**Kick-off: heavy-duty carbon prosthetic foot, left side**

Orthopaedic workshops tell us that heavy, active amputees wear out or outgrow the feet on offer. They want to walk all day, run, and go into the sea without changing legs. We will build an unpowered, energy-storing carbon foot for them and sell it through those workshops. It is a premium product: performance and safety come before cost, but not at any price. Plan for 2,000 a year.

**User and loads**
- Users weigh up to 150 kg. Running puts twice body weight on heel or toe.
- It must pass ISO 10328 for this weight class. Take 5,300 N as the ultimate load, at heel and at toe.
- At the running load we want at least 20 mm of spring travel at the toe and 8 mm at the heel.
- An 8 mm stone under one side of the forefoot must not tip the user.

**Fit**
- The leg's receiver is the standard modular type: four set screws on a male pyramid 16 mm across its flats at the top, flats leaning 15 degrees, over a dome of 25 mm radius.
- Bare foot: at most 260 mm long, 80 mm wide and 190 mm from floor to pyramid top.
- The shank stands upright in a shoe with a 10 mm heel.
- The foot shell has a separate big toe, with a web 8 mm wide and 20 mm deep.
- Mass: at most 700 g without shell.

**Use and service**
- Salt water, sand and sweat, with no upkeep by the user. It must not squeak.
- The workshop must be able to change the heel's firmness during a fitting without undoing a structural joint.
- Lighter weight classes will follow in this size. They should share the expensive tools.

We have milling, turning, a composites room with presses and an autoclave, and a test bench. Regular suppliers cover castings, forgings, sheet metal, rubber, moulded plastics, printed parts, surface treatment and fasteners.

---

**1. What the loads ask**

A 150 kg user weighs 1,472 N, so running puts 2,944 N on toe or heel. The toe load acts about 160 mm ahead of the ankle bend: 2,944 × 0.16 = 471 N m. This moment sizes the foot. Heel strike has a lever of about 76 mm to the place where the heel leaf comes free: 224 N m.

**2. Bending leaves, with no ankle pivot**

A pivoted ankle with a rubber stop is the first alternative. With the stop 30 mm from the axle, 471 N m becomes 15.7 kN on the rubber, and the bearing has to live in sand and salt water. Leaves that only bend have nothing to seal or grease.

**3. A closed triangle, tied by the sole**

A common layout is a J-shaped toe leaf with a heel leaf bolted on and a loose sole. Here a toe load lifts the front leaf away from those behind it, so it works alone. I tie toe and heel together with a stressed sole. As the toe rises, the sole pulls on the heel and brings the other leaves in.

- The forefoot spring runs from the shank, round the ankle, to the toes.
- The attachment spring nests behind it and ends under the instep.
- The heel spring is screwed to that end and arches back to the heel.
- The base spring is the sole.

**4. Forefoot spring: thickness follows the moment**

It is carbon and epoxy prepreg, 40 mm wide. At the ankle it is 10 mm thick: 6 × 471,000 / (40 × 10²) = 706 MPa, against 1,400 MPa. That leaves out the sole's help and the bend's curvature, which work against each other. At the adapter's lower edge the moment is 459 N m and the leaf 8.5 mm thick. The sole's pull presses the attachment spring against it there, and that leaf takes about a quarter, which leaves about 710 MPa. The leaf thins to 5 mm at the tips, where the moment fades.

At 5,300 N the stresses at the ankle and at the adapter's edge grow 1.8 times, to 1,270 and about 1,290 MPa. A 1,200 MPa prepreg would break there, and a thicker leaf would cost toe travel. The leaves are therefore of a 1,400 MPa prepreg with the same stiffness, 110 GPa.

One unslit leaf would tip the user on a stone. A 0.8 mm slit therefore parts the leaf from the toes to a 4 mm relief hole, 125 mm back. Beside that hole 36 × 8.9 mm remain under 337 N m, which again gives about 710 MPa, without the peak at the hole's edge. The sole has a 4 mm slot to match.

**5. Attachment spring**

The sole's pull when running is estimated at 2,350 N, about 59 mm below the ankle bend. That gives 139 N m, or 530 MPa in a leaf 37 × 6.5 mm. At the adapter's lower edge it is 30 mm wide, and its quarter of the moment makes about 540 MPa. Heel strike bends it hardest: up to 224 N m where the heel spring comes free, or 795 MPa at 40 × 6.5 mm. A 0.25 mm PET film keeps its front end off the forefoot spring, against squeaks.

**6. Heel spring and its joint**

The leaf is 5.5 mm thick at the screws, 6.8 mm in the arch and 4.5 mm at its end. It has to work with no wedge fitted. Where it comes free it is 6 mm thick, and 224 N m gives about 930 MPa.

Two M6 screws hold it. The leaves lie flat on each other for 24 mm behind the screws, so the heel load prises the pair with at most 224 / 0.024 = 9.3 kN. At 7 N m they clamp with about 10.6 kN together. Flanged stainless inserts act as nuts and reach 2 mm into the upper leaf as dowels, which keeps shear off the screws.

**7. Heel firmness by a wedge**

Exchanging heel springs would mean undoing the joint. A soft polyurethane wedge between the heel and attachment springs does the same work. It slides in from the side and is keyed on a bonded lug. The workshop can change it; leaving it out depends on the test at 5,300 N.

**8. Base spring: a hard polymer, held by its own tension**

At the waist the sole has 46 × 5 mm of section beside its slot: 2,350 / 230 = 10 MPa from the pull alone. In 75 Shore D polyurethane, at 700 MPa, that is 1.5 % of stretch, or 2.7 mm over the 188 mm between pockets. A soft sole would simply follow the heel and toe apart.

Two toe pockets and one heel pocket take the leaf ends. Each ends 0.6 mm short of its cap, which keeps the sole taut. A 3.5 mm lip and elastic adhesive hold the heel if that tension is lost. Hard polyurethane caps spread the pull over the cut leaf ends. Lighter classes get thinner leaves and their own small caps, and share this large mould.

The underside touches the floor at ball and heel, 132 mm apart. The shank leans back by 4.5 degrees, which a heel of 10.4 mm brings upright.

**9. Adapter and shank clamp**

The adapter is Ti-6Al-4V, for salt water and for the pyramid's narrow neck. A lip reaches 7 mm over the forefoot spring's end and takes the user's weight: 2,944 / (29 × 7) = 15 MPa.

A toe load pulls the top of the leaves away from the adapter. The larger bolt, M10, therefore sits above and an M8 below, 25 mm apart. If the M10 worked alone, 35 mm above the rounding of the adapter's lower edge, it would see 13.1 kN. At 45 N m it clamps with about 22 kN. At 5,300 N it would see 23.6 kN, so there the M8 has to help. A 2.5 mm titanium plate spreads the load on the rear leaf.

**Making, at 2,000 a year**

- Three leaves: laid up, cured in a hot press, drilled in a jig, trimmed. The forefoot spring's slit is sawn last.
- Base spring: injection moulded. Slides draw rearward from the toe pockets, which widen that way, and a lifter forms the heel lip.
- Caps, lug and wedge: injection moulded, with draft.
- Adapter: upset forged, annealed, machined all over, tumbled.
- Inserts: turned from cold-drawn stainless bar.
- Backing plate: laser cut and tumbled.
- Film and front cover: die cut from sheet.
- Bought: two M6 × 12 countersunk screws, one M10 × 40 and one M8 × 35 bolt, two washers, all stainless.

There are no cables or hoses.

**Assembly and service**

1. Bond the inserts and cap to the heel spring, and the lug to the attachment spring.
2. Screw these leaves together at 7 N m, with epoxy round the inserts' spigots too. Tighten again a day later, with thread lock, once the screw seats have bedded in. The forefoot spring will cover the heads.
3. Add the film, the forefoot spring and the toe caps.
4. Square the stack in a jig with the lip on the leaf's end. Tighten the shank bolts to 45 and 22 N m.
5. Put adhesive into the heel pocket and the toes into the sole, then press the heel past its lip.
6. Stick on the front cover and slide in the soaped wedge.

In service only the wedge is changed, by hand.

**Check against the brief**

- *150 kg, running:* with both toes loaded, the stresses worked out above are below 1,400 MPa; fatigue is to be tested.
- *5,300 N:* not met by the simple sums at the heel without a wedge. At the toe, upright, the sums in decision 4 give up to 1,290 of 1,400 MPa, a thin margin of 8 %. Leaning as in the standard's toe test, the forefoot spring is estimated at 1,170 MPa. Before release the prepreg must be proven in the foot at 5,300 N. The peak at the relief hole must be worked out first, and the leaf thickened there if need be. The standard's cyclic test is open too.
- *Travel of 20 and 8 mm:* estimated at 23 and 11 mm; to be tested.
- *8 mm stone:* each half is laid out for 4 degrees of bending, about 11 mm at the toe but 7 mm at the ball, where the sole must give the rest. That is to be worked out and tested.
- *Size:* met, at 232 × 69 × 169 mm.
- *10 mm heel:* met, at 10.4 mm.
- *Receiver:* met; 16 mm across the flats at the top, 15 degrees of lean, 25 mm dome radius.
- *Toe web:* met; the gap is about 10.5 mm wide at the web's end and 22 mm deep.
- *Mass of 700 g:* estimated at 630 g, with the leaves' 149 cm³ at 1.55 g/cm³. That is within the limit; to be weighed.
- *Salt water and sand:* no seals or bearings, and only titanium, stainless steel, carbon and polymers, with no upkeep planned. Carbon speeds crevice corrosion of the stainless bolts, screws and inserts, so they need sealing compound or must become titanium; to be tested.
- *Squeak:* to be tested.
- *Heel adjustment:* not met yet. The wedge changes by hand with no joint undone, but only one grade, 75 Shore A, is specified; softer and firmer ones must be added. Going without one depends on the test at 5,300 N.
- *Shared tools:* met for the sole's mould.
- *Cost:* not costed.

Known weak spots:
- One toe alone at the running load is estimated at 950 MPa. Without the sole's help, 337 N m on 18 × 8.9 mm beside the relief hole gives 1,420 MPa, over the limit. A full model must clear this, or the leaf be thickened.
- Without a wedge, 5,300 N at the heel prises the screws with an estimated 10.3 kN, almost all their clamp. The simple sums of decisions 5 and 6 would give 16.8 kN, about 1,680 MPa in the heel spring and 1,430 MPa in the attachment spring, all beyond their limits. This case is tested first. Until the foot has carried 5,300 N without one, a wedge must always be fitted, and before release the foot must carry that load with the softest one offered. If the wedge is lost, running gives 930 MPa in the heel spring, within its limit. The 9.3 kN on the screws leaves 12 % of their clamp, less than tightening can scatter, so the clamp must be measured or the screws enlarged.
- With the foot flat, the insert flanges are expected to touch the sole from about 2,300 N. They are low cones for that reason. Running exceeds that load, so wear and noise stay open; thinner flanges may be needed.

design.py (build123d, millimetres) builds the pieces and their assembly, and ends with product, the parts list, where each made piece names the folder of its shop programs. Its other words: bodies: what moves as one, the first standing still; joins: how the copies of a body hold; joints: a tree, each at 0 in the pose drawn; loops: pins that close a linkage; order: each copy with the way it comes from, and how far; show: about six seconds of the product at work; along: threaded on before the wire is fixed; bends: pressed aside as the other moves; part_of: the larger machine; limbs: a latch, tab or flap that bends as part of its piece; carries: the load of its use; yearly: how many are made in a year; spec: the ratings, loads, sizes and flows of such a product; turn: leaves its place by turning; tools: tool points with their payload.

FILE: design.py
"""Heavy-duty carbon prosthetic foot, left: three leaves and a sole that close a sprung triangle.

X points to the outer side of the foot, Y to the heel, Z up. The foot stands bare on ball and heel.
"""

from collections import Counter
from math import acos, degrees, radians, tan

from build123d import *


# Frames: the shank leans back, since the foot is built for a shoe with a heel
LEAN = 4.5
SLOPE = 11.5  # back of the forefoot spring, and the attachment spring under it
TOE_SLOPE = 13.3  # top of the forefoot spring
SHANK_T, ATTACHMENT_T = 8.5, 6.5  # forefoot spring in the clamp; attachment spring from end to end
FILM_T = 0.25
SHANK = Pos(0, 12, 143.5) * Rot(-LEAN, 0, 0)  # on the pyramid's axis, level with the leaves' tops
INSTEP = Pos(0, -70.5, 21.5) * Rot(SLOPE, 0, 0)  # under the forefoot spring, where the attachment spring ends
JOINT = INSTEP * Pos(0, 0, -FILM_T - ATTACHMENT_T)  # front end of the heel joint
TOE = Pos(0, -137, 13.1) * Rot(TOE_SLOPE, 0, 0)  # top edge of the toe tips

# Pyramid and dome: male face of the modular prosthetic pyramid system
PYRAMID_TOP = 25
PYRAMID_ROOT = 14.5
PYRAMID_FLATS = 16
PYRAMID_LEAN = 15
PYRAMID_D = 20
PYRAMID_CHAMFER = 1.8
CENTRE_HOLE_D, CENTRE_HOLE_DEPTH = 5, 2.5  # it ends well above the neck
DOME_R, DOME_CENTRE = 25, -8.5

# Adapter body, from the shank's frame
COLLAR_D, COLLAR_TOP, COLLAR_BOTTOM = 40, 7, -4
BROW_W, BROW_Y, BROW_BOTTOM, BROW_R = 21.5, -22.8, 0.3, 2
LIP_W, LIP_Y, LIP_R, LIP_BLEND = 29, 20.5, 3, 6.5  # the forefoot spring's end seats under it, which squares the leaf and takes the user's weight
BODY_W, BODY_BACK, BODY_BOTTOM = 30, 13.5, -49
FOOT_Y, FOOT_SHOULDER, FOOT_TOP, FOOT_CORNER, FOOT_EDGE = -8.5, -43.5, -40, 4, 3
FRONT_LEAN = 14
FRONT = Pos(0, -10, -22.5) * Rot(90 + FRONT_LEAN, 0, 0)  # middle of the front face; Z points out of it
FRONT_L = 37
BLEND_R = 3.2
FLANK_X, FLANK_BOTTOM, FLANK_BACK, FLANK_CORNER, FLANK_FILLET = 12.8, -41.5, (12.5, 11.5), 5.5, 4
BEVEL, BEVEL_L = 1.2, 29  # between the front and each flank
BEVEL_ROOT = FRONT * Pos(FLANK_X - 1.5 * BEVEL, 0, BEVEL / 2) * Rot(0, 90, 0)
COVER_L, COVER_W, COVER_R, COVER_T, COVER_PLAY = 38, (21.4, 19.2), 3, 1, 0.3
LIGHTENING_W, LIGHTENING_L, LIGHTENING_R, LIGHTENING_DEPTH, LIGHTENING_AT = 15, 8, 3.5, 12, -2.5  # a pocket behind the cover, between the threads

# Shank clamp: height, thread, pitch, length, hole in the leaves. The bolts' plain shanks line up both leaves and bear in them
BOLTS = [(-11, 10, 1.5, 40, 10.2), (-36, 8, 1.25, 35, 8.2)]
THREAD_L = {10: 26, 8: 22}  # DIN 931
HEX_HEADS = {10: (16, 6.4), 8: (13, 5.3)}  # across flats, height
WASHERS = {10: (10.5, 20, 2), 8: (8.4, 16, 1.6)}  # bore, outside, thickness
PLATE_W, PLATE_L, PLATE_T, PLATE_R, PLATE_Z, PLATE_PLAY = 22, 46, 2.5, 4, -23.5, 0.5

# Leaves, in the stiffest class, which a user of 150 kg needs. Their plies: a woven skin on each face, lengthwise tape between, and a woven ply at 45 degrees now and then against splitting
SKIN_T, PLY_T, BIAS_EVERY = 0.25, 0.15, 7
JOINT_WEAVE_L, JOINT_WEAVE_EVERY = 26, 2  # round the heel screws every other tape gives way to weave, which their cones cannot split
LEAF_W = 40
LEAF_CORNER = 3
SEAM_Y = BODY_BACK + SHANK_T
STACK_BACK = SEAM_Y + ATTACHMENT_T
FOREFOOT_TAPER = [(-47, LEAF_W / 2), (-10, 17)]  # height on the shank, half width
ATTACHMENT_TAPER = [(-86, LEAF_W / 2), (-53, 15.5), (-10, 13)]
TIP_T = 5
TIP_TAPER = [(24, LEAF_W / 2), (0, 17.5)]  # from the tips, half width
SLIT_W, SLIT_END, SLIT_HOLE_D = 0.8, 125, 4
TOE_GAP, TOE_GAP_L, TOE_GAP_POINT, TOE_GAP_R = 9.4, 31, 38.5, 1.1
HEEL_T, HEEL_END_T, HEEL_END, HEEL_SEAT = 5.5, 4.5, 48, 4.5
HEEL_ARCH_R = 100  # its underside is flatter than its top: the leaf is thickest in the arch, and bears the heel's load with no wedge fitted too
HEEL_TIP = Pos(0, HEEL_END, 0) * Rot(-90, 0, 0)  # the heel spring's rear end; Z points out of it
HEEL_TAPER = [(-28, LEAF_W / 2), (-10, 16.5)]  # from that end, half width: it leaves room for thick cheeks on the sole
FILM_W, FILM_L, FILM_Y = 36, 26, 15

# Heel joint, from its frame
SCREW_X, SCREW_Y, SCREW_TOP = 10, 14, ATTACHMENT_T - 0.2
SCREW_D, SCREW_PITCH, SCREW_L, SCREW_HEAD, SCREW_KEY = 6, 1, 12, 13.44, 4
INSERT_D, FLANGE_D, FLANGE_T, FLANGE_RIM, FLANGE_FACE = 9, 18, 1.5, 1, 8  # a low cone, which lands flat on the sole in an overload
SPIGOT_D, SPIGOT_L = 8, 2  # each insert reaches into the attachment spring as a dowel, so that the screws take no shear
INSERT_SHOULDER, INSERT_L = HEEL_T - 0.4, HEEL_T + SPIGOT_L
RELIEF_D, RELIEF_L = 6.1, 2.5  # the spigot is bored clear of the screw's thread run-out, so that the head seats and clamps
GLUE_PLAY, INSERT_LEAD, INSERT_STEP = 0.2, 0.3, 1

# Base spring: the sole is three arcs, which touch the floor at ball and heel
BALL_Y, ARCH = -88, 6.5
BALL_R, ARCH_R, HEEL_R = 285, 135, 130
SOLE_T, TOES_T, SOLE_EDGE = 5, 6.8, 1.4
DRAFT = 1
SLOT_W, SLOT_END = 4, -50
# Corners of its outline, from the slot round the outer side and the heel to the second toe: x, y, radius
SOLE_OUTLINE = [
    (SLOT_W / 2, -171, 2.6), (31.5, -148, 48), (27.5, -98, 150), (23.5, -66, 150), (29.5, 15, 300), (28, 42, 50),
    (25.5, 60.5, 10), (0, 62.5, 100), (-25.5, 60.5, 10), (-28, 42, 50), (-29.5, 15, 300), (-25, -68, 120),
    (-41.5, -140, 130), (-38, -170, 3.5), (-27.5, -170, 3.5), (-25.5, -147, 4), (-15.5, -148, 4), (-10.5, -170.5, 3),
    (-SLOT_W / 2, -170.5, 3),
]
HUMP_Z, HUMP_DRAFT, HUMP_ROUND, HUMP_BLEND = 6, 20, 4.5, 3
HUMP_OUTLINE = [(21.5, -146, 12), (26.8, -122, 40), (26, -85, 12), (-28, -85, 12), (-29, -122, 40), (-24, -146, 12)]  # at HUMP_Z
HUMP_TOP = Pos(0, -114, 22.8) * Rot(4.5, 0, 0)
SCOOP_TOP, SCOOP_FOOT, SCOOP_R = (-118, 28), (-105, 4), 14  # rear face of the toe pockets
CUP_Z, CUP_DRAFT, CUP_ROUND, CUP_BLEND = 4, 20, 2.5, 1
CUP_OUTLINE = [(25, -20, 0), (27.8, 18, 200), (26.6, 42, 50), (24, 58.5, 9)]  # outer half, at CUP_Z
CUP_PROFILE = [(-25, 9.5, 0), (22, 12.3, 100), (47, 15.7, 12), (65, 12, 0)]
HEEL_CATCH, HEEL_LIP_LAND, HEEL_LIP_LEAD = 3.5, 1, 30  # the lip over the heel cap, its nose, and the angle of its lead-in; its underside has only the draft
SEAT_Y = 26  # from here to its end the heel spring lies on a seat of its own shape
RIB_W, RIB_L, RIB_H, RIB_Y, RIB_PITCH, RIB_COUNT = 2.5, 20, 1.3, 18, 9, 4
PAD_Y, PAD_D, PAD_H = -41, 12, 1  # under the slot's end
TOE_SEAT_L, TOE_FLOOR = 15, [(-112, 7.5, 6), (-90, 5.8, 0)]
POCKET_PLAY = 0.2
POCKET_CORNER, POCKET_ROOT, POCKET_EAVE = 2, 1.4, 0.8  # radii round each pocket's end wall: in plan, at the floor and at the roof
PRELOAD = 0.6  # each pocket ends so much short of its cap, which keeps the sole taut

# End caps: they spread the sole's pull over the leaves' cut ends, and each stiffness class has its own, so that one sole fits all
TOE_CAP_NOSE, TOE_CAP_T, TOE_CAP_L = 2, 1, 21
HEEL_CAP_NOSE, HEEL_CAP_T, HEEL_CAP_Y = 2, 1.2, 42
BEAD_Y, BEAD_W, BEAD_H = 44.2, 2, 1.4  # across the heel cap, in front of the lip
HEEL_WALL_Y = HEEL_END + HEEL_CAP_NOSE - PRELOAD
HEEL_LIP_Y = HEEL_WALL_Y - HEEL_CATCH
HEEL_ROOF = HEEL_SEAT + HEEL_END_T + HEEL_CAP_T
ROOF_DRAFT, CAP_DRAFT, CAP_BEVEL = 1.5, 3, 0.9

# Heel wedge, and its lug from the heel joint's frame
WEDGE_W, WEDGE_FRONT, WEDGE_BACK, WEDGE_HOLLOW, WEDGE_LIP = 31, -15, 13.5, 3, 1.5
WEDGE_SQUEEZE, WEDGE_APEX = 0.7, 40  # degrees by which it is steeper than its gap, about where the leaves part
LUG_W, LUG_Y, LUG_L, LUG_H, LUG_LAND, LUG_TAIL = 24, 78, 9, 4.5, 3.5, 1.5  # higher than the gap ever opens
LUG_RAMP, LUG_CLEAR = 45, 1.2  # the slope of its ends; the room under it, which the wedge bulges into
PEGS = [(-7, 3.5), (7, 2.5)]  # x, hole: they differ, so that the lug cannot be bonded back to front
PEG_Y, PEG_L, PEG_PLAY, PEG_HOLE_L = 4.5, 1, 0.1, 1.3

BALL_TURN = degrees(acos(1 - ARCH / (BALL_R + ARCH_R)))
HEEL_TURN = degrees(acos(1 - ARCH / (HEEL_R + ARCH_R)))
ACROSS = 50  # reaches past both sides of the foot


def side(frame, y, z):
    """A point of a frame, in the foot's side view."""
    point = (frame * Pos(0, y, z)).position
    return point.Y, point.Z


def outline(corners):
    """A face with corners (u, v, radius); a radius of 0 stays sharp."""
    with BuildSketch() as sketch:
        with BuildLine():
            Polyline([c[:2] for c in corners], close=True)
        make_face()
        for u, v, radius in corners:
            if radius:
                fillet(sketch.vertices().sort_by_distance((u, v, 0))[0], radius)
    return sketch.sketch


def both_sides(half):
    """Corners of one half, followed by their mirror images."""
    return half + [(-x, y, radius) for x, y, radius in reversed(half)]


# The two faces of each leaf, as corners (y, z, radius) in the side view
FOREFOOT_FRONT = [(*side(SHANK, BODY_BACK, 0), 0), (*side(SHANK, BODY_BACK, -59), 45), (*side(TOE, 174, 0), 19.5), (*side(TOE, 0, 0), 0)]
FOREFOOT_BACK = [(*side(SHANK, SEAM_Y, 0), 0), (*side(SHANK, SEAM_Y, -55), 38), (*side(INSTEP, 119, 0), 28.5), (*side(INSTEP, -5, 0), 150),
                 (*side(TOE, 30, -TIP_T), 100), (*side(TOE, 0, -TIP_T), 0)]
ATTACHMENT_FRONT = [*FOREFOOT_BACK[:2], (*side(INSTEP, 119.2, -FILM_T), 28.6), (*side(INSTEP, 0, -FILM_T), 0)]
ATTACHMENT_BACK = [(*side(SHANK, STACK_BACK, 0), 0), (*side(SHANK, STACK_BACK, -53.7), 31.5), (*side(JOINT, 127, 0), 35.2), (*side(JOINT, 0, 0), 0)]
# The heel spring lies flat on the attachment spring far behind its screws, so that the heel's load prises them by a long lever
HEEL_TOP = [(*side(JOINT, 0, 0), 0), (*side(JOINT, 57, 0), 68), (34.5, HEEL_SEAT + HEEL_END_T, 33), (HEEL_END, HEEL_SEAT + HEEL_END_T, 0)]
HEEL_UNDERSIDE = [(*side(JOINT, 0, -HEEL_T), 0), (*side(JOINT, 54.5, -HEEL_T), HEEL_ARCH_R), (34, HEEL_SEAT, 38), (HEEL_END, HEEL_SEAT, 0)]
# The slit opens toward the tips, to clear the pockets' inner walls
TOE_GAP_LINE = [(TOE_GAP / 2, -5, 0), (TOE_GAP / 2, TOE_GAP_L, 8), (0, TOE_GAP_POINT, TOE_GAP_R), (-TOE_GAP / 2, TOE_GAP_L, 8), (-TOE_GAP / 2, -5, 0)]


def leaf_profile(one_face, other_face):
    return Plane.YZ * outline(one_face + other_face[::-1])


def end_outline(frame, taper, corner=LEAF_CORNER):
    """A leaf's face, with its end at the frame's origin: full width up to the taper, narrower beyond it."""
    half = [(LEAF_W / 2, -200, 0), *[(width, z, 0) for z, width in taper], (taper[-1][1], 0, corner)]
    return frame * Plane.XZ.location * outline(both_sides(half))


def joint_outline():
    """Plan of the two leaves that end at the heel joint."""
    return JOINT * outline(both_sides([(LEAF_W / 2, 0, LEAF_CORNER), (LEAF_W / 2, 200, 0)]))


def tip_half_width(y):
    (full_y, full), (_, narrow) = TIP_TAPER
    return narrow + (full - narrow) * y / full_y


def bolt_planes(y):
    """Where the shank bolts cross the stack at y; Z points to the rear."""
    return [SHANK * Pos(0, y, bolt[0]) * Rot(-90, 0, 0) for bolt in BOLTS]


def screw_planes(z):
    return [JOINT * Pos(x, SCREW_Y, z) for x in (-SCREW_X, SCREW_X)]


def peg_planes():
    """Where the lug's pegs enter the attachment spring; Z points down."""
    return [JOINT * Pos(x, LUG_Y + PEG_Y, 0) * Rot(180, 0, 0) for x, _ in PEGS]


def make_forefoot_spring():
    with BuildPart() as leaf:
        extrude(leaf_profile(FOREFOOT_FRONT, FOREFOOT_BACK), LEAF_W / 2, both=True)
        extrude(end_outline(SHANK, FOREFOOT_TAPER), 200, both=True, mode=Mode.INTERSECT)
        with BuildSketch(Plane(TOE)):  # tips: narrowed outside, parted inside, and slit up to the relief hole
            Polygon(*[(tip_half_width(y), y) for y in (-5, 30)], (ACROSS, 30), (ACROSS, -5), align=None)
            mirror(about=Plane.YZ)
            add(outline(TOE_GAP_LINE))
            Rectangle(SLIT_W, SLIT_END, align=(Align.CENTER, Align.MIN))
            with Locations((0, SLIT_END)):
                Circle(SLIT_HOLE_D / 2)
        extrude(amount=12, both=True, mode=Mode.SUBTRACT)
        for place, bolt in zip(bolt_planes(SEAM_Y), BOLTS):
            with Locations(place):
                Hole(bolt[4] / 2, SHANK_T + 1)
    return leaf.part


def make_attachment_spring():
    with BuildPart() as leaf:
        extrude(leaf_profile(ATTACHMENT_FRONT, ATTACHMENT_BACK), LEAF_W / 2, both=True)
        extrude(end_outline(SHANK, ATTACHMENT_TAPER), 200, both=True, mode=Mode.INTERSECT)
        extrude(joint_outline(), 200, both=True, mode=Mode.INTERSECT)
        for place, bolt in zip(bolt_planes(STACK_BACK), BOLTS):
            with Locations(place):
                Hole(bolt[4] / 2, ATTACHMENT_T + 1)
        with Locations(*screw_planes(SCREW_TOP + 1)):  # the heads lie under the forefoot spring
            CounterSinkHole(SPIGOT_D / 2, SCREW_HEAD / 2 + 1, 10, 90)
        for place, (_, hole) in zip(peg_planes(), PEGS):
            with Locations(place):
                Hole(hole / 2, PEG_HOLE_L)
    return leaf.part


def make_heel_spring():
    with BuildPart() as leaf:
        extrude(leaf_profile(HEEL_TOP, HEEL_UNDERSIDE), LEAF_W / 2, both=True)
        extrude(joint_outline(), ACROSS, both=True, mode=Mode.INTERSECT)
        extrude(end_outline(HEEL_TIP, HEEL_TAPER, 0), ACROSS, both=True, mode=Mode.INTERSECT)
        with Locations(*screw_planes(0)):
            Hole(INSERT_D / 2, HEEL_T + 1)
    return leaf.part


def sole_line(height):
    """The line that runs at a height over the sole's underside, from beyond the toes to beyond the heel."""
    with BuildLine() as line:
        JernArc((BALL_Y, height), (-1, 0), BALL_R - height, -19)
        ball = JernArc((BALL_Y, height), (1, 0), BALL_R - height, BALL_TURN)
        arch = JernArc(ball @ 1, ball % 1, ARCH_R + height, -BALL_TURN - HEEL_TURN)
        JernArc(arch @ 1, arch % 1, HEEL_R - height, HEEL_TURN + 12)
    return line.line


def sole_band(low, high):
    """Side view of what lies between two heights over the sole's underside."""
    lines = [sole_line(low), sole_line(high)]
    lower, upper = (line.vertices().sort_by(Axis.X) for line in lines)
    with BuildSketch(Plane.YZ) as band:
        with BuildLine():
            add(lines)
            Line(lower[0], upper[0])
            Line(lower[-1], upper[-1])
        make_face()
    return band.sketch


def above(corners):
    """Side view of all that lies over a line of corners."""
    return Plane.YZ * outline([*corners, (corners[-1][0], ACROSS, 0), (corners[0][0], ACROSS, 0)])


def drafted(plan, z, height, angle):
    """A plan raised from z, with walls that lean inward."""
    with BuildPart() as prism:
        extrude(Pos(0, 0, z) * plan, height, dir=(0, 0, 1))
        draft(prism.faces().sort_by(Axis.Z)[1:-1], Plane.XY.offset(z), angle)
    return prism.part


def sole_prism():
    """The sole's plan with its slot, drafted upward."""
    slot_end = [(-SLOT_W / 2, SLOT_END, SLOT_W / 2 - 0.1), (SLOT_W / 2, SLOT_END, SLOT_W / 2 - 0.1)]
    return drafted(outline(SOLE_OUTLINE + slot_end), -1, 30, DRAFT)


def toe_hump():
    """The swelling that holds both toe pockets."""
    with BuildPart() as hump:
        add(drafted(outline(HUMP_OUTLINE), HUMP_Z, 19, HUMP_DRAFT))
        split(bisect_by=Plane(HUMP_TOP), keep=Keep.BOTTOM)
        fillet(hump.faces().sort_by(Axis.Z)[-1].edges(), HUMP_ROUND)
    return hump.part


def heel_cup():
    """The horseshoe round the heel spring's end, whose cheeks sink into the arch."""
    with BuildPart() as cup:
        add(drafted(outline(both_sides(CUP_OUTLINE)), CUP_Z, 14, CUP_DRAFT))
        extrude(above(CUP_PROFILE), ACROSS, both=True, mode=Mode.SUBTRACT)
        crest = edges_between(cup, lambda face: face.normal_at().Z > 0.8)
        fillet([edge for edge in crest if edge.center().Y > CUP_OUTLINE[0][1] + 1], CUP_ROUND)
    return cup.part


def scoop():
    """Side view of what is taken off the thick sole behind the toe pockets."""
    with BuildSketch(Plane.YZ) as sketch:
        Polygon(SCOOP_TOP, SCOOP_FOOT, (80, SCOOP_FOOT[1]), (80, SCOOP_TOP[1]), align=None)
        add(Plane.YZ.to_local_coords(sole_band(-10, SOLE_T)), mode=Mode.SUBTRACT)
        fillet(sketch.vertices().sort_by_distance(SCOOP_FOOT)[0], SCOOP_R)
    return sketch.sketch


def toe_roof(y):
    """A point of the toe pockets' roof, in the toes' frame."""
    return y, TOE_CAP_T + (y + TOE_CAP_NOSE) * tan(radians(ROOF_DRAFT))


def toe_pocket(length=45):
    """The outer toe pocket. It widens toward the rear, where its core draws out."""
    front, full_y = PRELOAD - TOE_CAP_NOSE, TIP_TAPER[0][0]
    inner, flare = TOE_GAP / 2 - POCKET_PLAY, tan(radians(DRAFT))
    plan = [(inner + POCKET_PLAY / 2, front, POCKET_ROOT), (tip_half_width(front) + POCKET_PLAY, front, POCKET_CORNER), (LEAF_W / 2 + POCKET_PLAY, full_y, 0),
            (LEAF_W / 2 + POCKET_PLAY + (length - full_y) * flare, length, 0), (inner - length * flare / 2, length, 0)]
    section = [(*side(TOE, *toe_roof(length + 5)), 0), (*side(TOE, *toe_roof(front)), POCKET_EAVE), (*side(TOE, front, -TIP_T), POCKET_ROOT),
               (*side(TOE, TOE_SEAT_L, -TIP_T), 3), *TOE_FLOOR]
    with BuildPart() as pocket:
        extrude(Plane.YZ * outline(section), ACROSS, both=True)
        extrude(TOE * outline(plan), 20, both=True, mode=Mode.INTERSECT)
    return pocket.part


def heel_roof(y):
    """A point of the lip's underside, which has just the draft that its core needs."""
    return y, HEEL_ROOF + (HEEL_WALL_Y - y) * tan(radians(DRAFT))


def heel_room(back=HEEL_WALL_Y, corner=POCKET_CORNER):
    """All that lies between the cheeks, as far as back. It widens toward the front and upward."""
    (full_y, full), (narrow_y, narrow) = ((HEEL_END + z, width + POCKET_PLAY) for z, width in HEEL_TAPER)
    flare = tan(radians(DRAFT))
    half = [(full + 0.8, -30, 0), (full + 0.2, full_y, 30), (narrow + (HEEL_WALL_Y - narrow_y) * flare, narrow_y, 15), (narrow + (HEEL_WALL_Y - back) * flare, back, corner)]
    return drafted(outline(both_sides(half)), CUP_Z, 20, -DRAFT)


def heel_pocket():
    """The room over the seat and under the lip. The seat lies low, so that the heel cap pulls close to the sole's own line."""
    knee, top = HEEL_ROOF + HEEL_LIP_LAND, HEEL_UNDERSIDE[1][1]
    ramp_top = HEEL_LIP_Y + (top - knee) * tan(radians(HEEL_LIP_LEAD))
    with BuildPart() as chute:  # the lip's front, which leads the heel cap in and blends into the cheeks
        extrude(Plane.YZ * outline([(SEAT_Y, top, 0), (SEAT_Y, HEEL_ROOF - 1, 0), (HEEL_LIP_Y, HEEL_ROOF - 1, 0), (HEEL_LIP_Y, knee, 2), (ramp_top, top, 0)]), ACROSS, both=True)
        add(heel_room(ramp_top + 1, 0), mode=Mode.INTERSECT)
        blends = edges_between(chute, lambda face: face.normal_at().Y > 0.8)
        fillet([edge for edge in blends if abs(edge.center().X) > 1], POCKET_CORNER)
    section = [(*HEEL_UNDERSIDE[1][:2], 0), HEEL_UNDERSIDE[2], (HEEL_WALL_Y, HEEL_SEAT, POCKET_ROOT), (*heel_roof(HEEL_WALL_Y), 0), (*heel_roof(HEEL_CAP_Y - 2), 0), (HEEL_CAP_Y - 2, top, 0)]
    with BuildPart() as pocket:
        extrude(Plane.YZ * outline(section), ACROSS, both=True)
        add(heel_room(), mode=Mode.INTERSECT)
        roof = pocket.faces().filter_by(lambda face: face.normal_at().Z > 0.9).sort_by(Axis.Y)[-1]
        fillet(roof.edges().sort_by(Axis.Y)[1:], POCKET_EAVE)
        add(chute.part)
    return pocket.part


def edges_between(part, belongs):
    """The edges where the faces that belong meet the others."""
    count = Counter(edge for face in part.faces() if belongs(face) for edge in face.edges())
    return [edge for edge, faces in count.items() if faces == 1]


def foot_line(part):
    """The edges where a swelling meets the sole, before that is cut to its outline."""
    return edges_between(part, lambda face: face.bounding_box().max.X > ACROSS - 1 or face.bounding_box().min.X < 1 - ACROSS)


def under_sole(height):
    """All that lies under a height over the sole's underside."""
    return extrude(sole_band(-10, height), ACROSS, both=True, mode=Mode.PRIVATE)


def make_base_spring():
    with BuildPart() as base:
        # Sole, thick at the toes, with the hump blended in and scooped out behind
        extrude(sole_band(0, TOES_T), ACROSS, both=True)
        add(toe_hump())
        fillet(foot_line(base), HUMP_BLEND)
        extrude(scoop(), ACROSS, both=True, mode=Mode.SUBTRACT)
        # Heel cup, blended in
        add(heel_cup() - under_sole(SOLE_T / 2))
        fillet([edge for edge in foot_line(base) if edge.center().Y > SLOT_END], CUP_BLEND)
        # Outline with three toes and the slot, rounded all round
        add(sole_prism(), mode=Mode.INTERSECT)
        fillet(edges_between(base, lambda face: abs(face.normal_at().Z - radians(DRAFT)) < 1e-4), SOLE_EDGE)
        # Pockets
        add([toe_pocket(), mirror(toe_pocket(), Plane.YZ, mode=Mode.PRIVATE)], mode=Mode.SUBTRACT)
        add(split(heel_room(), Plane.XZ.offset(-SEAT_Y), mode=Mode.PRIVATE) - under_sole(SOLE_T), mode=Mode.SUBTRACT)
        # Ribs that run into the heel spring's seat, the pocket over it, and the pad under the slot's end
        add(ribs())
        add(heel_pocket(), mode=Mode.SUBTRACT)
        with Locations(Pos(0, PAD_Y, BALL_R - (BALL_R**2 - (PAD_Y - BALL_Y) ** 2) ** 0.5) * Rot(degrees((PAD_Y - BALL_Y) / BALL_R), 0, 0)):
            Cone(PAD_D / 2 - 3 * PAD_H, PAD_D / 2 + 3 * PAD_H, 2 * PAD_H)
    return base.part


def ribs():
    with BuildPart() as row:
        with BuildSketch():
            with Locations((0, RIB_Y)), GridLocations(RIB_PITCH, 0, RIB_COUNT, 1):
                SlotOverall(RIB_L, RIB_W, rotation=90)
        extrude(amount=15)
        extrude(sole_band(SOLE_T - 1, SOLE_T + RIB_H), ACROSS, both=True, mode=Mode.INTERSECT)
    return row.part


def cap_seat(thickness, nose, length):
    """Side view of a cap's underside, from the top edge of the leaf's end: the bevel that leads its nose in, then that end and the leaf's top."""
    return [(-nose, CAP_BEVEL - thickness), (CAP_BEVEL - nose, -thickness), (-thickness * tan(radians(CAP_DRAFT)), -thickness), (0, 0), (length, 0)]


def make_outer_toe_cap():
    """A shoe over the top and the end of one tip."""
    front = -TOE_CAP_NOSE
    plan = [(TOE_GAP / 2, front, POCKET_ROOT), (tip_half_width(front), front, POCKET_CORNER), (tip_half_width(TOE_CAP_L), TOE_CAP_L, 0), (TOE_GAP / 2, TOE_CAP_L, 0)]
    section = [(*toe_roof(TOE_CAP_L), 0), (*toe_roof(front), POCKET_EAVE), *[(y, z, 0) for y, z in cap_seat(TIP_T, TOE_CAP_NOSE, TOE_CAP_L)]]
    with BuildPart() as cap:
        extrude(Plane.YZ * outline(section), LEAF_W / 2, both=True)
        add(drafted(outline(plan), -TIP_T, 10, DRAFT), mode=Mode.INTERSECT)
    return cap.part


def make_inner_toe_cap():
    with BuildPart() as cap:
        add(make_outer_toe_cap())
        mirror(about=Plane.YZ, mode=Mode.REPLACE)
    return cap.part


def heel_cap_seat(length):
    """The heel cap's underside, as corners in the foot's side view."""
    return [(HEEL_END - y, HEEL_SEAT + HEEL_END_T + z, 0) for y, z in cap_seat(HEEL_END_T, HEEL_CAP_NOSE, length)]


def make_heel_cap():
    """A shoe over the top and the end of the heel spring."""
    back, half = HEEL_END + HEEL_CAP_NOSE, HEEL_TAPER[-1][1]
    with BuildPart() as cap:
        with BuildSketch(Plane.YZ):
            add(outline([*heel_cap_seat(HEEL_END - HEEL_CAP_Y)[::-1], (*heel_roof(back), POCKET_EAVE), (*heel_roof(HEEL_CAP_Y), 0)]))
            with Locations((BEAD_Y, HEEL_ROOF)):
                Trapezoid(BEAD_W, BEAD_H, 80, align=(Align.CENTER, Align.MIN))
        extrude(amount=half, both=True)
        add(drafted(outline(both_sides([(half, HEEL_CAP_Y, 0), (half, back, POCKET_CORNER)])), HEEL_SEAT, 10, DRAFT), mode=Mode.INTERSECT)
    return cap.part


def wedge_envelope():
    """The gap between attachment spring and heel spring that the wedge fills."""
    half, flare = WEDGE_W / 2, (WEDGE_BACK - WEDGE_FRONT) * tan(radians(DRAFT))
    with BuildPart() as gap:
        extrude(outline(both_sides([(half - flare, WEDGE_FRONT, 0), (half, WEDGE_BACK, 0)])), ACROSS, dir=(0, 0, 1))
        split(bisect_by=Plane(JOINT), keep=Keep.BOTTOM)
        under_wedge = leaf_profile(HEEL_TOP, [(HEEL_TOP[0][0], -5, 0), (HEEL_END, -5, 0)])
        extrude(under_wedge.rotate(Axis((JOINT * Pos(0, WEDGE_APEX, 0)).position, (1, 0, 0)), -WEDGE_SQUEEZE), ACROSS, both=True, mode=Mode.SUBTRACT)
    return gap.part


def make_heel_wedge():
    with BuildPart() as wedge:
        add(wedge_envelope())
        back = wedge.faces().sort_by(Axis.Y)[-1].bounding_box()
        with BuildSketch(Plane.YZ):  # hollow back
            with BuildLine():
                ends = (WEDGE_BACK, back.min.Z + WEDGE_LIP), (WEDGE_BACK, back.max.Z - WEDGE_LIP)
                ThreePointArc(ends[0], (WEDGE_BACK - WEDGE_HOLLOW, back.center().Z), ends[1])
                Line(*ends)
            make_face()
        extrude(amount=ACROSS, both=True, mode=Mode.SUBTRACT)
        floor, face = side(JOINT, LUG_Y, -LUG_H - LUG_CLEAR), side(JOINT, LUG_Y, 1)
        with BuildSketch(Plane.YZ):  # pocket for the lug, walled in front and at both sides
            add(outline([(*floor, 0.5), (WEDGE_BACK + 1, floor[1] - POCKET_PLAY, 0), (*side(JOINT, LUG_Y + LUG_L + 4, 1), 0), (*face, 0)]))
        extrude(amount=LUG_W / 2 + POCKET_PLAY, both=True, mode=Mode.SUBTRACT)
    return wedge.part


def make_wedge_lug():
    """A key whose square front keeps the wedge from backing out. The wedge comes in from the side, and its soft wall folds over the sloping end."""
    with BuildPart() as lug:
        with BuildSketch(Plane.YZ):
            Polygon((0, 0), (LUG_H * tan(radians(DRAFT)), -LUG_H), (LUG_LAND, -LUG_H), (LUG_L, -LUG_TAIL), (LUG_L, 0), align=None)
        extrude(amount=LUG_W / 2, both=True)
        with BuildSketch(Plane.XZ):
            run = (LUG_H - LUG_TAIL) / tan(radians(LUG_RAMP))
            add(outline(both_sides([(LUG_W / 2, 0, 0), (LUG_W / 2, -LUG_TAIL, 0), (LUG_W / 2 - run, -LUG_H, 0)])))
        extrude(amount=LUG_L, both=True, mode=Mode.INTERSECT)
        for x, hole in PEGS:  # they place it for bonding and take the wedge's thrust
            with Locations((x, PEG_Y)):
                Cone((hole - PEG_PLAY) / 2, (hole - PEG_PLAY) / 2 - 0.1, PEG_L, align=(Align.CENTER, Align.CENTER, Align.MIN))
    return lug.part


def collar_outline():
    """Round under the dome, with the brow in front and the lip that covers the forefoot spring's end."""
    radius, corner = COLLAR_D / 2, Vector(BROW_W / 2, BROW_Y)
    touch = (corner.normalized() * radius).rotate(Axis.Z, degrees(acos(radius / corner.length)))
    with BuildSketch() as sketch:
        Circle(radius)
        add(outline(both_sides([(corner.X, corner.Y, BROW_R), (touch.X, touch.Y, 0)])))
        add(outline(both_sides([(LIP_W / 2, 0, 0), (LIP_W / 2, LIP_Y, LIP_R)])))
        fillet([v for v in sketch.vertices() if abs(abs(v.X) - LIP_W / 2) < 0.01 and 0 < v.Y < LIP_Y - LIP_R - 0.1], LIP_BLEND)
    return sketch.sketch


def front_point(along):
    point = (FRONT * Pos(0, along, 0)).position
    return point.Y, point.Z


# Side view of the adapter's front, from the brow down to the foot
FRONT_LINE = [(BROW_Y - 1.7, BROW_BOTTOM + 1, 0), (*front_point(FRONT_L / 2), BLEND_R), (*front_point(-FRONT_L / 2), BLEND_R), (FOOT_Y - 1, FOOT_SHOULDER - 1, 0)]
# One flank's hollow, open to the front
FLANK_LINE = [(-COLLAR_D, COLLAR_BOTTOM, 0), (FLANK_BACK[0], COLLAR_BOTTOM, FLANK_CORNER), (FLANK_BACK[1], FLANK_BOTTOM, FLANK_CORNER), (-COLLAR_D, FLANK_BOTTOM, 0)]
# One flat of the pyramid with the fillet at its root: distance from the axis, height
PYRAMID_LINE = [(PYRAMID_FLATS / 2 + tan(radians(PYRAMID_LEAN)), PYRAMID_TOP + 1, 0),
                (PYRAMID_FLATS / 2 - (PYRAMID_TOP - PYRAMID_ROOT) * tan(radians(PYRAMID_LEAN)), PYRAMID_ROOT, BLEND_R), (PYRAMID_D / 2 + 2, PYRAMID_ROOT, 0)]
FOOT_OUTLINE = both_sides([(BODY_W / 2, FOOT_Y, FOOT_CORNER), (BODY_W / 2, BODY_BACK, 0)])


def dome_height(radius):
    return DOME_CENTRE + (DOME_R**2 - radius**2) ** 0.5


def dome_radius(height):
    return (DOME_R**2 - (height - DOME_CENTRE) ** 2) ** 0.5


def cover_corners(play):
    (top, bottom), half = COVER_W, COVER_L / 2 + play
    return both_sides([(bottom / 2 + play, -half, COVER_R + play), (top / 2 + play, half, COVER_R + play)])


def lightening_corners():
    return both_sides([(LIGHTENING_W / 2, LIGHTENING_AT + end * LIGHTENING_L / 2, LIGHTENING_R) for end in (-1, 1)])


def flank_hollow():
    with BuildPart() as hollow:
        extrude(Plane.YZ.offset(FLANK_X) * outline(FLANK_LINE), COLLAR_D / 2, dir=(1, 0, 0))
        fillet(hollow.faces().sort_by(Axis.X)[0].edges(), FLANK_FILLET)
    return hollow.part


def flank_bevel():
    """A V-groove along the edge between the front and one flank, which runs out at both ends."""
    with BuildPart() as groove:
        with BuildSketch(Plane.XZ):
            Polygon((0, 0), (2 * BEVEL, 2 * BEVEL), (-2 * BEVEL, 2 * BEVEL), align=None)
        extrude(amount=BEVEL_L / 2, both=True)
        with Locations((0, -BEVEL_L / 2), (0, BEVEL_L / 2)):
            Cone(0, 2 * BEVEL, 2 * BEVEL, align=(Align.CENTER, Align.CENTER, Align.MIN))
    return BEVEL_ROOT * groove.part


def make_pyramid_adapter():
    with BuildPart() as adapter:
        # Turned dome and pyramid blank, then the four flats
        with BuildSketch(Plane.XZ):
            with BuildLine():
                neck, rim = (PYRAMID_D / 2, dome_height(PYRAMID_D / 2)), (dome_radius(COLLAR_TOP), COLLAR_TOP)
                Polyline(rim, (0, COLLAR_TOP), (0, PYRAMID_TOP), (neck[0] - PYRAMID_CHAMFER, PYRAMID_TOP), (neck[0], PYRAMID_TOP - PYRAMID_CHAMFER), neck)
                RadiusArc(neck, rim, DOME_R)
            make_face()
        revolve(axis=Axis.Z)
        flat = Plane.XZ * outline([*PYRAMID_LINE, (PYRAMID_LINE[-1][0], PYRAMID_TOP + 1, 0)])
        for turn in range(0, 360, 90):
            extrude(Rot(0, 0, turn) * flat, PYRAMID_D, both=True, mode=Mode.SUBTRACT)
        # Collar, body and foot; the foot's rounded edge spares the leaf as it bends
        extrude(Pos(0, 0, COLLAR_BOTTOM) * collar_outline(), COLLAR_TOP - COLLAR_BOTTOM, dir=(0, 0, 1))
        with Locations((0, BODY_BACK, 0)):
            Box(ACROSS, ACROSS, ACROSS, align=(Align.CENTER, Align.MIN, Align.MAX), mode=Mode.SUBTRACT)
        with Locations((0, BODY_BACK, FOOT_TOP)):
            Box(BODY_W, BODY_BACK - FRONT_LINE[1][0] + 3, COLLAR_BOTTOM - FOOT_TOP, align=(Align.CENTER, Align.MAX, Align.MIN))
        extrude(Pos(0, 0, BODY_BOTTOM) * outline(FOOT_OUTLINE), FOOT_TOP - BODY_BOTTOM, dir=(0, 0, 1))
        fillet(adapter.faces().sort_by(Axis.Z)[0].edges(), FOOT_EDGE)
        # Sloping front, hollow flanks, recess for the cover
        extrude(Plane.YZ * outline([*FRONT_LINE, (-ACROSS, FRONT_LINE[-1][1], 0)]), ACROSS, both=True, mode=Mode.SUBTRACT)
        for cut in (flank_hollow(), flank_bevel()):
            add([cut, mirror(cut, Plane.YZ, mode=Mode.PRIVATE)], mode=Mode.SUBTRACT)
        extrude(FRONT * Pos(0, 0, -COVER_T) * outline(cover_corners(COVER_PLAY)), 10, mode=Mode.SUBTRACT)
        extrude(FRONT * Pos(0, 0, -LIGHTENING_DEPTH) * outline(lightening_corners()), LIGHTENING_DEPTH, mode=Mode.SUBTRACT)
        # Threads for the shank bolts run through, behind the cover
        for z, thread, *_ in BOLTS:
            with Locations(Pos(0, BODY_BACK, z) * Rot(-90, 0, 0)):
                Hole(thread / 2, BODY_BACK - BROW_Y - 6)
        with Locations((0, 0, PYRAMID_TOP)):
            Hole(CENTRE_HOLE_D / 2, CENTRE_HOLE_DEPTH)
    return adapter.part


def make_front_cover():
    with BuildPart() as cover:
        extrude(outline(cover_corners(0)), COVER_T, dir=(0, 0, 1))
    return cover.part


def make_backing_plate():
    with BuildPart() as plate:
        with BuildSketch():
            RectangleRounded(PLATE_W, PLATE_L, PLATE_R)
            for z, thread, *_ in BOLTS:
                with Locations((0, PLATE_Z - z)):
                    Circle((thread + PLATE_PLAY) / 2, mode=Mode.SUBTRACT)
        extrude(amount=PLATE_T)
    return plate.part


def make_friction_film():
    with BuildPart() as film:
        with BuildSketch():
            RectangleRounded(FILM_W, FILM_L, LEAF_CORNER)
        extrude(amount=FILM_T)
    return film.part


def make_flanged_insert():
    """It is potted in both leaves with epoxy, so it has no play and cannot turn with the screw; a press fit would split the plies."""
    barrel, spigot = (INSERT_D - GLUE_PLAY) / 2, (SPIGOT_D - GLUE_PLAY) / 2
    with BuildPart() as insert:
        with BuildSketch(Plane.XZ):
            Polygon((0, -FLANGE_T), (FLANGE_FACE / 2, -FLANGE_T), (FLANGE_D / 2, -FLANGE_RIM), (FLANGE_D / 2, 0), (barrel, 0), (barrel, INSERT_SHOULDER - INSERT_STEP),
                    (spigot, INSERT_SHOULDER), (spigot, INSERT_L - INSERT_LEAD), (spigot - INSERT_LEAD, INSERT_L), (0, INSERT_L), align=None)
        revolve(axis=Axis.Z)
        Hole(SCREW_D / 2)
        with Locations((0, 0, INSERT_L)):
            Hole(RELIEF_D / 2, RELIEF_L)
    return insert.part


def hex_bolt(thread, length):
    flats, height = HEX_HEADS[thread]
    with BuildPart() as bolt:
        with BuildSketch():
            RegularPolygon(flats / 2, 6, major_radius=False, rotation=30)
        extrude(amount=height)
        with BuildSketch(Plane.XZ):
            Polygon((0, 0), (flats / 2, 0), (flats * 0.6, flats / 16), (flats * 0.6, height - flats / 16), (flats / 2, height), (0, height), align=None)
        revolve(axis=Axis.Z, mode=Mode.INTERSECT)
        Cylinder(thread / 2, length, align=(Align.CENTER, Align.CENTER, Align.MAX))
        chamfer(bolt.edges().sort_by(Axis.Z)[0], 0.6)
    return bolt.part


def washer(thread):
    bore, outside, thickness = WASHERS[thread]
    with BuildPart() as ring:
        with BuildSketch():
            Circle(outside / 2)
            Circle(bore / 2, mode=Mode.SUBTRACT)
        extrude(amount=thickness)
    return ring.part


def make_heel_screw():
    with BuildPart() as screw:
        with BuildSketch(Plane.XZ):
            Polygon((0, 0), (0, -SCREW_L), (SCREW_D / 2 - 0.6, -SCREW_L), (SCREW_D / 2, 0.6 - SCREW_L), (SCREW_D / 2, (SCREW_D - SCREW_HEAD) / 2), (SCREW_HEAD / 2, 0), align=None)
        revolve(axis=Axis.Z)
        with BuildSketch():
            RegularPolygon(SCREW_KEY / 2, 6, major_radius=False)
        extrude(amount=-2.6, mode=Mode.SUBTRACT)
    return screw.part

if __name__ == "__main__":
    upper, lower = BOLTS
    on_plate = bolt_planes(STACK_BACK + PLATE_T)
    insert, heel_screw = make_flanged_insert(), make_heel_screw()
    assembly = Compound(children=[
        make_base_spring(),  # Base spring-1
        make_forefoot_spring(),  # Forefoot spring-1
        make_attachment_spring(),  # Attachment spring-1
        make_heel_spring(),  # Heel spring-1
        TOE * make_outer_toe_cap(),  # Outer toe cap-1
        TOE * make_inner_toe_cap(),  # Inner toe cap-1
        make_heel_cap(),  # Heel cap-1
        make_heel_wedge(),  # Heel wedge-1
        JOINT * Pos(0, LUG_Y, 0) * make_wedge_lug(),  # Wedge lug-1
        INSTEP * Pos(0, FILM_Y, -FILM_T) * make_friction_film(),  # Friction film-1
        *[place * insert for place in screw_planes(-HEEL_T)],  # Flanged insert
        *[place * heel_screw for place in screw_planes(SCREW_TOP)],  # Heel screw, thread lock
        SHANK * make_pyramid_adapter(),  # Pyramid adapter-1
        SHANK * FRONT * Pos(0, 0, -COVER_T) * make_front_cover(),  # Front cover-1
        SHANK * Pos(0, STACK_BACK, PLATE_Z) * Rot(-90, 0, 0) * make_backing_plate(),  # Backing plate-1
        on_plate[0] * washer(upper[1]),  # Upper washer-1
        on_plate[1] * washer(lower[1]),  # Lower washer-1
        on_plate[0] * Pos(0, 0, WASHERS[upper[1]][2]) * hex_bolt(upper[1], upper[3]),  # Upper shank bolt, thread lock-1
        on_plate[1] * Pos(0, 0, WASHERS[lower[1]][2]) * hex_bolt(lower[1], lower[3]),  # Lower shank bolt, thread lock-1
    ])

USER_KG = 150
USER_N = round(USER_KG * 9.81)
RUNNING = 2  # times the user's weight
ANKLE_Y, ARCH_Y = 14.5, -10
ANKLE_AT, HEEL_AT = [0, ANKLE_Y, 49], [0, ARCH_Y, 20]
ARCH_AT = [0, ARCH_Y, 35]  # over the sole, which stretches as it bends
ANKLE_BEND, FOREFOOT_BEND, HEEL_BEND = 10, 4, 12  # they cover the running load
HALVES = [("inner", -ACROSS, 0), ("outer", 0, ACROSS)]
SHANK_COPIES = ["Pyramid adapter-1", "Front cover-1", "Backing plate-1", "Upper washer-1", "Lower washer-1", "Upper shank bolt, thread lock-1", "Lower shank bolt, thread lock-1"]


def way(frame, y, z):
    """A direction of a frame, in the foot's coordinates."""
    return list((frame * Pos(0, y, z)).position - frame.position)


def shank_bolt(bolt):
    _, thread, pitch, length, _ = bolt
    return {"bought": f"hexagon bolt DIN 931 M{thread}x{length}, A4-80", **STAINLESS,
            "threads": [{"male": True, "d": thread, "pitch": pitch, "from": [0, 0, THREAD_L[thread] - length], "to": [0, 0, -length]}]}


# "grade" is what a foot for wearing is made of. In these grades, with a wedge fitted, at the user's weight and at the running load:
#   toe 130 N/mm, 11 and 23 mm; heel 270 N/mm, 6 and 11 mm
#   forefoot spring 350 and 740 MPa, attachment spring 300 and 550, heel spring 260 and 490; one toe alone 950 at the running load
#   at 5300 N, the ultimate load of this weight class in ISO 10328, leaning as in that test: 1170, 810 and 740 MPa
#   the sole pulls with 450 N at rest, 1230 and 2350 N under the toe, which is 11 and 20 MPa; the wedge's gap opens by 1 and 2 mm
#   the heel screws are clamped with 5.3 kN each, and prised with 1 and 2 kN each
#   the pyramid's neck, seated on its dome, 210 and 420 MPa
CARBON = {"material": "bakelite", "grade": "carbon and epoxy prepreg, 110 GPa and 1400 MPa in bending", "finish": "#333333 plastic"}
ALLOY = {"material": "titanium grade 2", "grade": "Ti-6Al-4V, annealed, yield 830 MPa", "finish": "titanium"}
HARD_PU = {"material": "TPU", "grade": "polyether type, 75 Shore D, 700 MPa", "finish": "#2c2e35 plastic"}
SOFT_PU = {"material": "TPU", "grade": "polyether type, 75 Shore A, 7 MPa", "finish": "#e4e1d8 plastic"}
STAINLESS = {"material": "stainless steel 316", "finish": "stainless steel"}
DRAWN_STAINLESS = {**STAINLESS, "grade": "cold-drawn bar, 1.4404+C800, yield 500 MPa"}  # the inserts are the nuts of A4-80 screws

product = {
    "name": "Heavy-duty carbon prosthetic foot",
    "yearly": 2000,
    "pieces": {
        "Base spring": {"folder": "base_spring", **HARD_PU},
        "Forefoot spring": {"folder": "forefoot_spring", **CARBON},
        "Attachment spring": {"folder": "attachment_spring", **CARBON},
        "Heel spring": {"folder": "heel_spring", **CARBON},
        "Outer toe cap": {"folder": "outer_toe_cap", **HARD_PU},
        "Inner toe cap": {"folder": "inner_toe_cap", **HARD_PU},
        "Heel cap": {"folder": "heel_cap", **HARD_PU},
        "Heel wedge": {"folder": "heel_wedge", **SOFT_PU},
        "Wedge lug": {"folder": "wedge_lug", **HARD_PU},
        "Friction film": {"folder": "friction_film", "material": "PET", "finish": "black plastic"},
        "Flanged insert": {"folder": "flanged_insert", **DRAWN_STAINLESS,
                           "threads": [{"male": False, "d": SCREW_D, "pitch": SCREW_PITCH, "from": [0, 0, INSERT_L - RELIEF_L], "to": [0, 0, -FLANGE_T]}]},
        "Pyramid adapter": {"folder": "pyramid_adapter", **ALLOY},
        "Front cover": {"folder": "front_cover", "material": "PC", "finish": "#26282c plastic"},
        "Backing plate": {"folder": "backing_plate", "material": "titanium grade 2", "finish": "titanium"},
        "Heel screw, thread lock": {"bought": f"ISO10642 M{SCREW_D}x{SCREW_L}", "grade": "A4-80", **STAINLESS},
        "Upper shank bolt, thread lock": shank_bolt(BOLTS[0]),
        "Lower shank bolt, thread lock": shank_bolt(BOLTS[1]),
        "Upper washer": {"bought": "ISO7089 M10", **STAINLESS},
        "Lower washer": {"bought": "ISO7089 M8", **STAINLESS},
    },
    "bodies": {"instep": []},
    "joints": [],
    # The tips rise 26 mm by the ankle and 11 mm more by the forefoot halves, the heel 12 mm in its pocket. The pyramid's 7 degrees of alignment are set in the leg's receiver.
    # The sole's pull at the heel draws the attachment spring round the ankle with the forefoot spring.
    # Nothing pivots: each spring bends along its whole length, and the attachment spring gives a part of the heel's travel
    "limbs": [
        {"name": "ankle flexure", "of": "Attachment spring-1", "box": [[-ACROSS, ANKLE_Y, 0], [ACROSS, 70, 170]], "at": ANKLE_AT, "axis": [1, 0, 0], "range": [0, ANKLE_BEND],
         "with": ["Forefoot spring-1", *SHANK_COPIES]},
        *[{"name": f"{half} forefoot", "of": "Forefoot spring-1", "box": [[x0, -180, 0], [x1, ANKLE_Y, 60]], "at": ANKLE_AT, "axis": [-1, 0, 0], "range": [0, FOREFOOT_BEND],
           "with": [f"{half.title()} toe cap-1"]} for half, x0, x1 in HALVES],
        {"name": "heel flexure", "of": "Heel spring-1", "box": [[-ACROSS, ARCH_Y, 0], [ACROSS, 70, 30]], "at": HEEL_AT, "axis": [1, 0, 0], "range": [0, HEEL_BEND],
         "with": ["Heel cap-1", "Base spring-1"]},
        *[{"name": f"{half} arch", "of": "Base spring-1", "box": [[x0, -180, -1], [x1, ARCH_Y, 30]], "at": ARCH_AT, "axis": [-1, 0, 0], "range": [-0.5, 7]} for half, x0, x1 in HALVES],
    ],
    # Each toe tip lifts its half of the sole by its pocket. It stays seated there while the sole stretches, and does not slide
    "loops": [{"between": [f"{half} arch", f"{half} forefoot"], "type": "slot", "at": [(x0 + x1) / ACROSS * LEAF_W / 4, *side(TOE, TOE_SEAT_L, 0)], "axis": [1, 0, 0], "along": way(TOE, 1, 0)}
              for half, x0, x1 in HALVES],
    "bends": [["Heel wedge-1", "heel flexure"]],  # the wedge stays keyed to its lug, and the rising heel spring squeezes it
    "joins": [["Outer toe cap-1", "Forefoot spring-1", "glue"], ["Inner toe cap-1", "Forefoot spring-1", "glue"], ["Heel cap-1", "Heel spring-1", "glue"],
              ["Wedge lug-1", "Attachment spring-1", "glue"], ["Friction film-1", "Attachment spring-1", "glue"], ["Front cover-1", "Pyramid adapter-1", "glue"],
              *[[f"Flanged insert-{count}", leaf, "glue"] for count in (1, 2) for leaf in ("Heel spring-1", "Attachment spring-1")],
              # The heel cap snaps in under the lip, into elastic polyurethane adhesive, so that the sole stays on even when it has lost its tension
              ["Base spring-1", "Heel cap-1", "snap"], ["Base spring-1", "Heel cap-1", "glue"],
              ["Heel wedge-1", "Wedge lug-1", "snap"]],
    "order": [
        {"group": "springs", "steps": [
            {"put": ["Heel spring-1"]},
            {"put": ["Flanged insert-1", "Flanged insert-2"], "from": way(JOINT, 0, -1), "travel": 15},
            {"put": ["Heel cap-1"], "from": [0, 0, 1], "travel": 15},
            {"group": "attachment", "steps": [{"put": ["Attachment spring-1"]}, {"put": ["Wedge lug-1"], "from": way(JOINT, 0, -1), "travel": 10}]},
            {"put": ["@attachment"], "from": way(JOINT, 0, 1), "travel": 30},
            # 7 N m, and again a day later, when the cones have bedded into their weave; the thread lock goes on then
            {"put": ["Heel screw, thread lock-1", "Heel screw, thread lock-2"], "from": way(JOINT, 0, 1), "travel": 20},
            {"put": ["Friction film-1"], "from": way(INSTEP, 0, 1), "travel": 10},
            {"put": ["Forefoot spring-1"], "from": [0, -1, 1], "travel": 60},
            {"put": ["Outer toe cap-1", "Inner toe cap-1"], "from": way(TOE, 0, 1), "travel": 10},
            # The stack is held square in a jig, with the lip pressed onto the forefoot spring's end, until the bolts are tight: 45 and 22 N m
            {"put": ["Pyramid adapter-1"], "from": way(SHANK, -1, 0), "travel": 30},
            {"put": ["Backing plate-1"], "from": way(SHANK, 1, 0), "travel": 20},
            {"put": ["Upper washer-1", "Lower washer-1"], "from": way(SHANK, 1, 0), "travel": 10},
            {"put": ["Upper shank bolt, thread lock-1", "Lower shank bolt, thread lock-1"], "from": way(SHANK, 1, 0), "travel": 45},
        ]},
        {"put": ["Base spring-1"]},
        # Tips first. A press then pushes the heel spring's end down the lip's ramp with about 1600 N, which stretches the sole until the cap snaps in
        {"put": ["@springs"], "turn": {"at": [0, *side(TOE, 0, -TIP_T)], "axis": [1, 0, 0], "angle": 3.5}, "from": way(TOE, 1, 0.07), "travel": 40},
        {"put": ["Front cover-1"], "from": way(SHANK * FRONT, 0, 1), "travel": 15},
        # The wedge goes in from the side, wetted with soap, until its pocket closes round the lug
        {"put": ["Heel wedge-1"], "from": [1, 0, 0], "travel": 45},
    ],
    "show": [
        {"move": {"heel flexure": HEEL_BEND}, "seconds": 1},
        {"move": {"heel flexure": 0, "ankle flexure": 2}, "seconds": 1},
        {"move": {"inner forefoot": FOREFOOT_BEND, "ankle flexure": 4}, "seconds": 1},
        {"move": {"inner forefoot": 0, "outer forefoot": FOREFOOT_BEND, "ankle flexure": 6}, "seconds": 1},
        {"move": {"inner forefoot": FOREFOOT_BEND, "ankle flexure": ANKLE_BEND}, "seconds": 1},
        {"move": {"inner forefoot": 0, "outer forefoot": 0, "ankle flexure": 0}, "seconds": 1},
    ],
    "carries": [{"on": ["Pyramid adapter-1"], "newtons": USER_N}],
    "tools": [{"on": "Pyramid adapter-1", "at": [0, *side(SHANK, 0, PYRAMID_TOP)], "payload_kg": USER_KG}],
    "part_of": "prosthetic leg",
    "spec": {"grams": 630, "use": "outdoor, salt water", "loads": [{"on": "Pyramid adapter-1", "newtons": RUNNING * USER_N, "way": [0, 0, -1]}]},
}
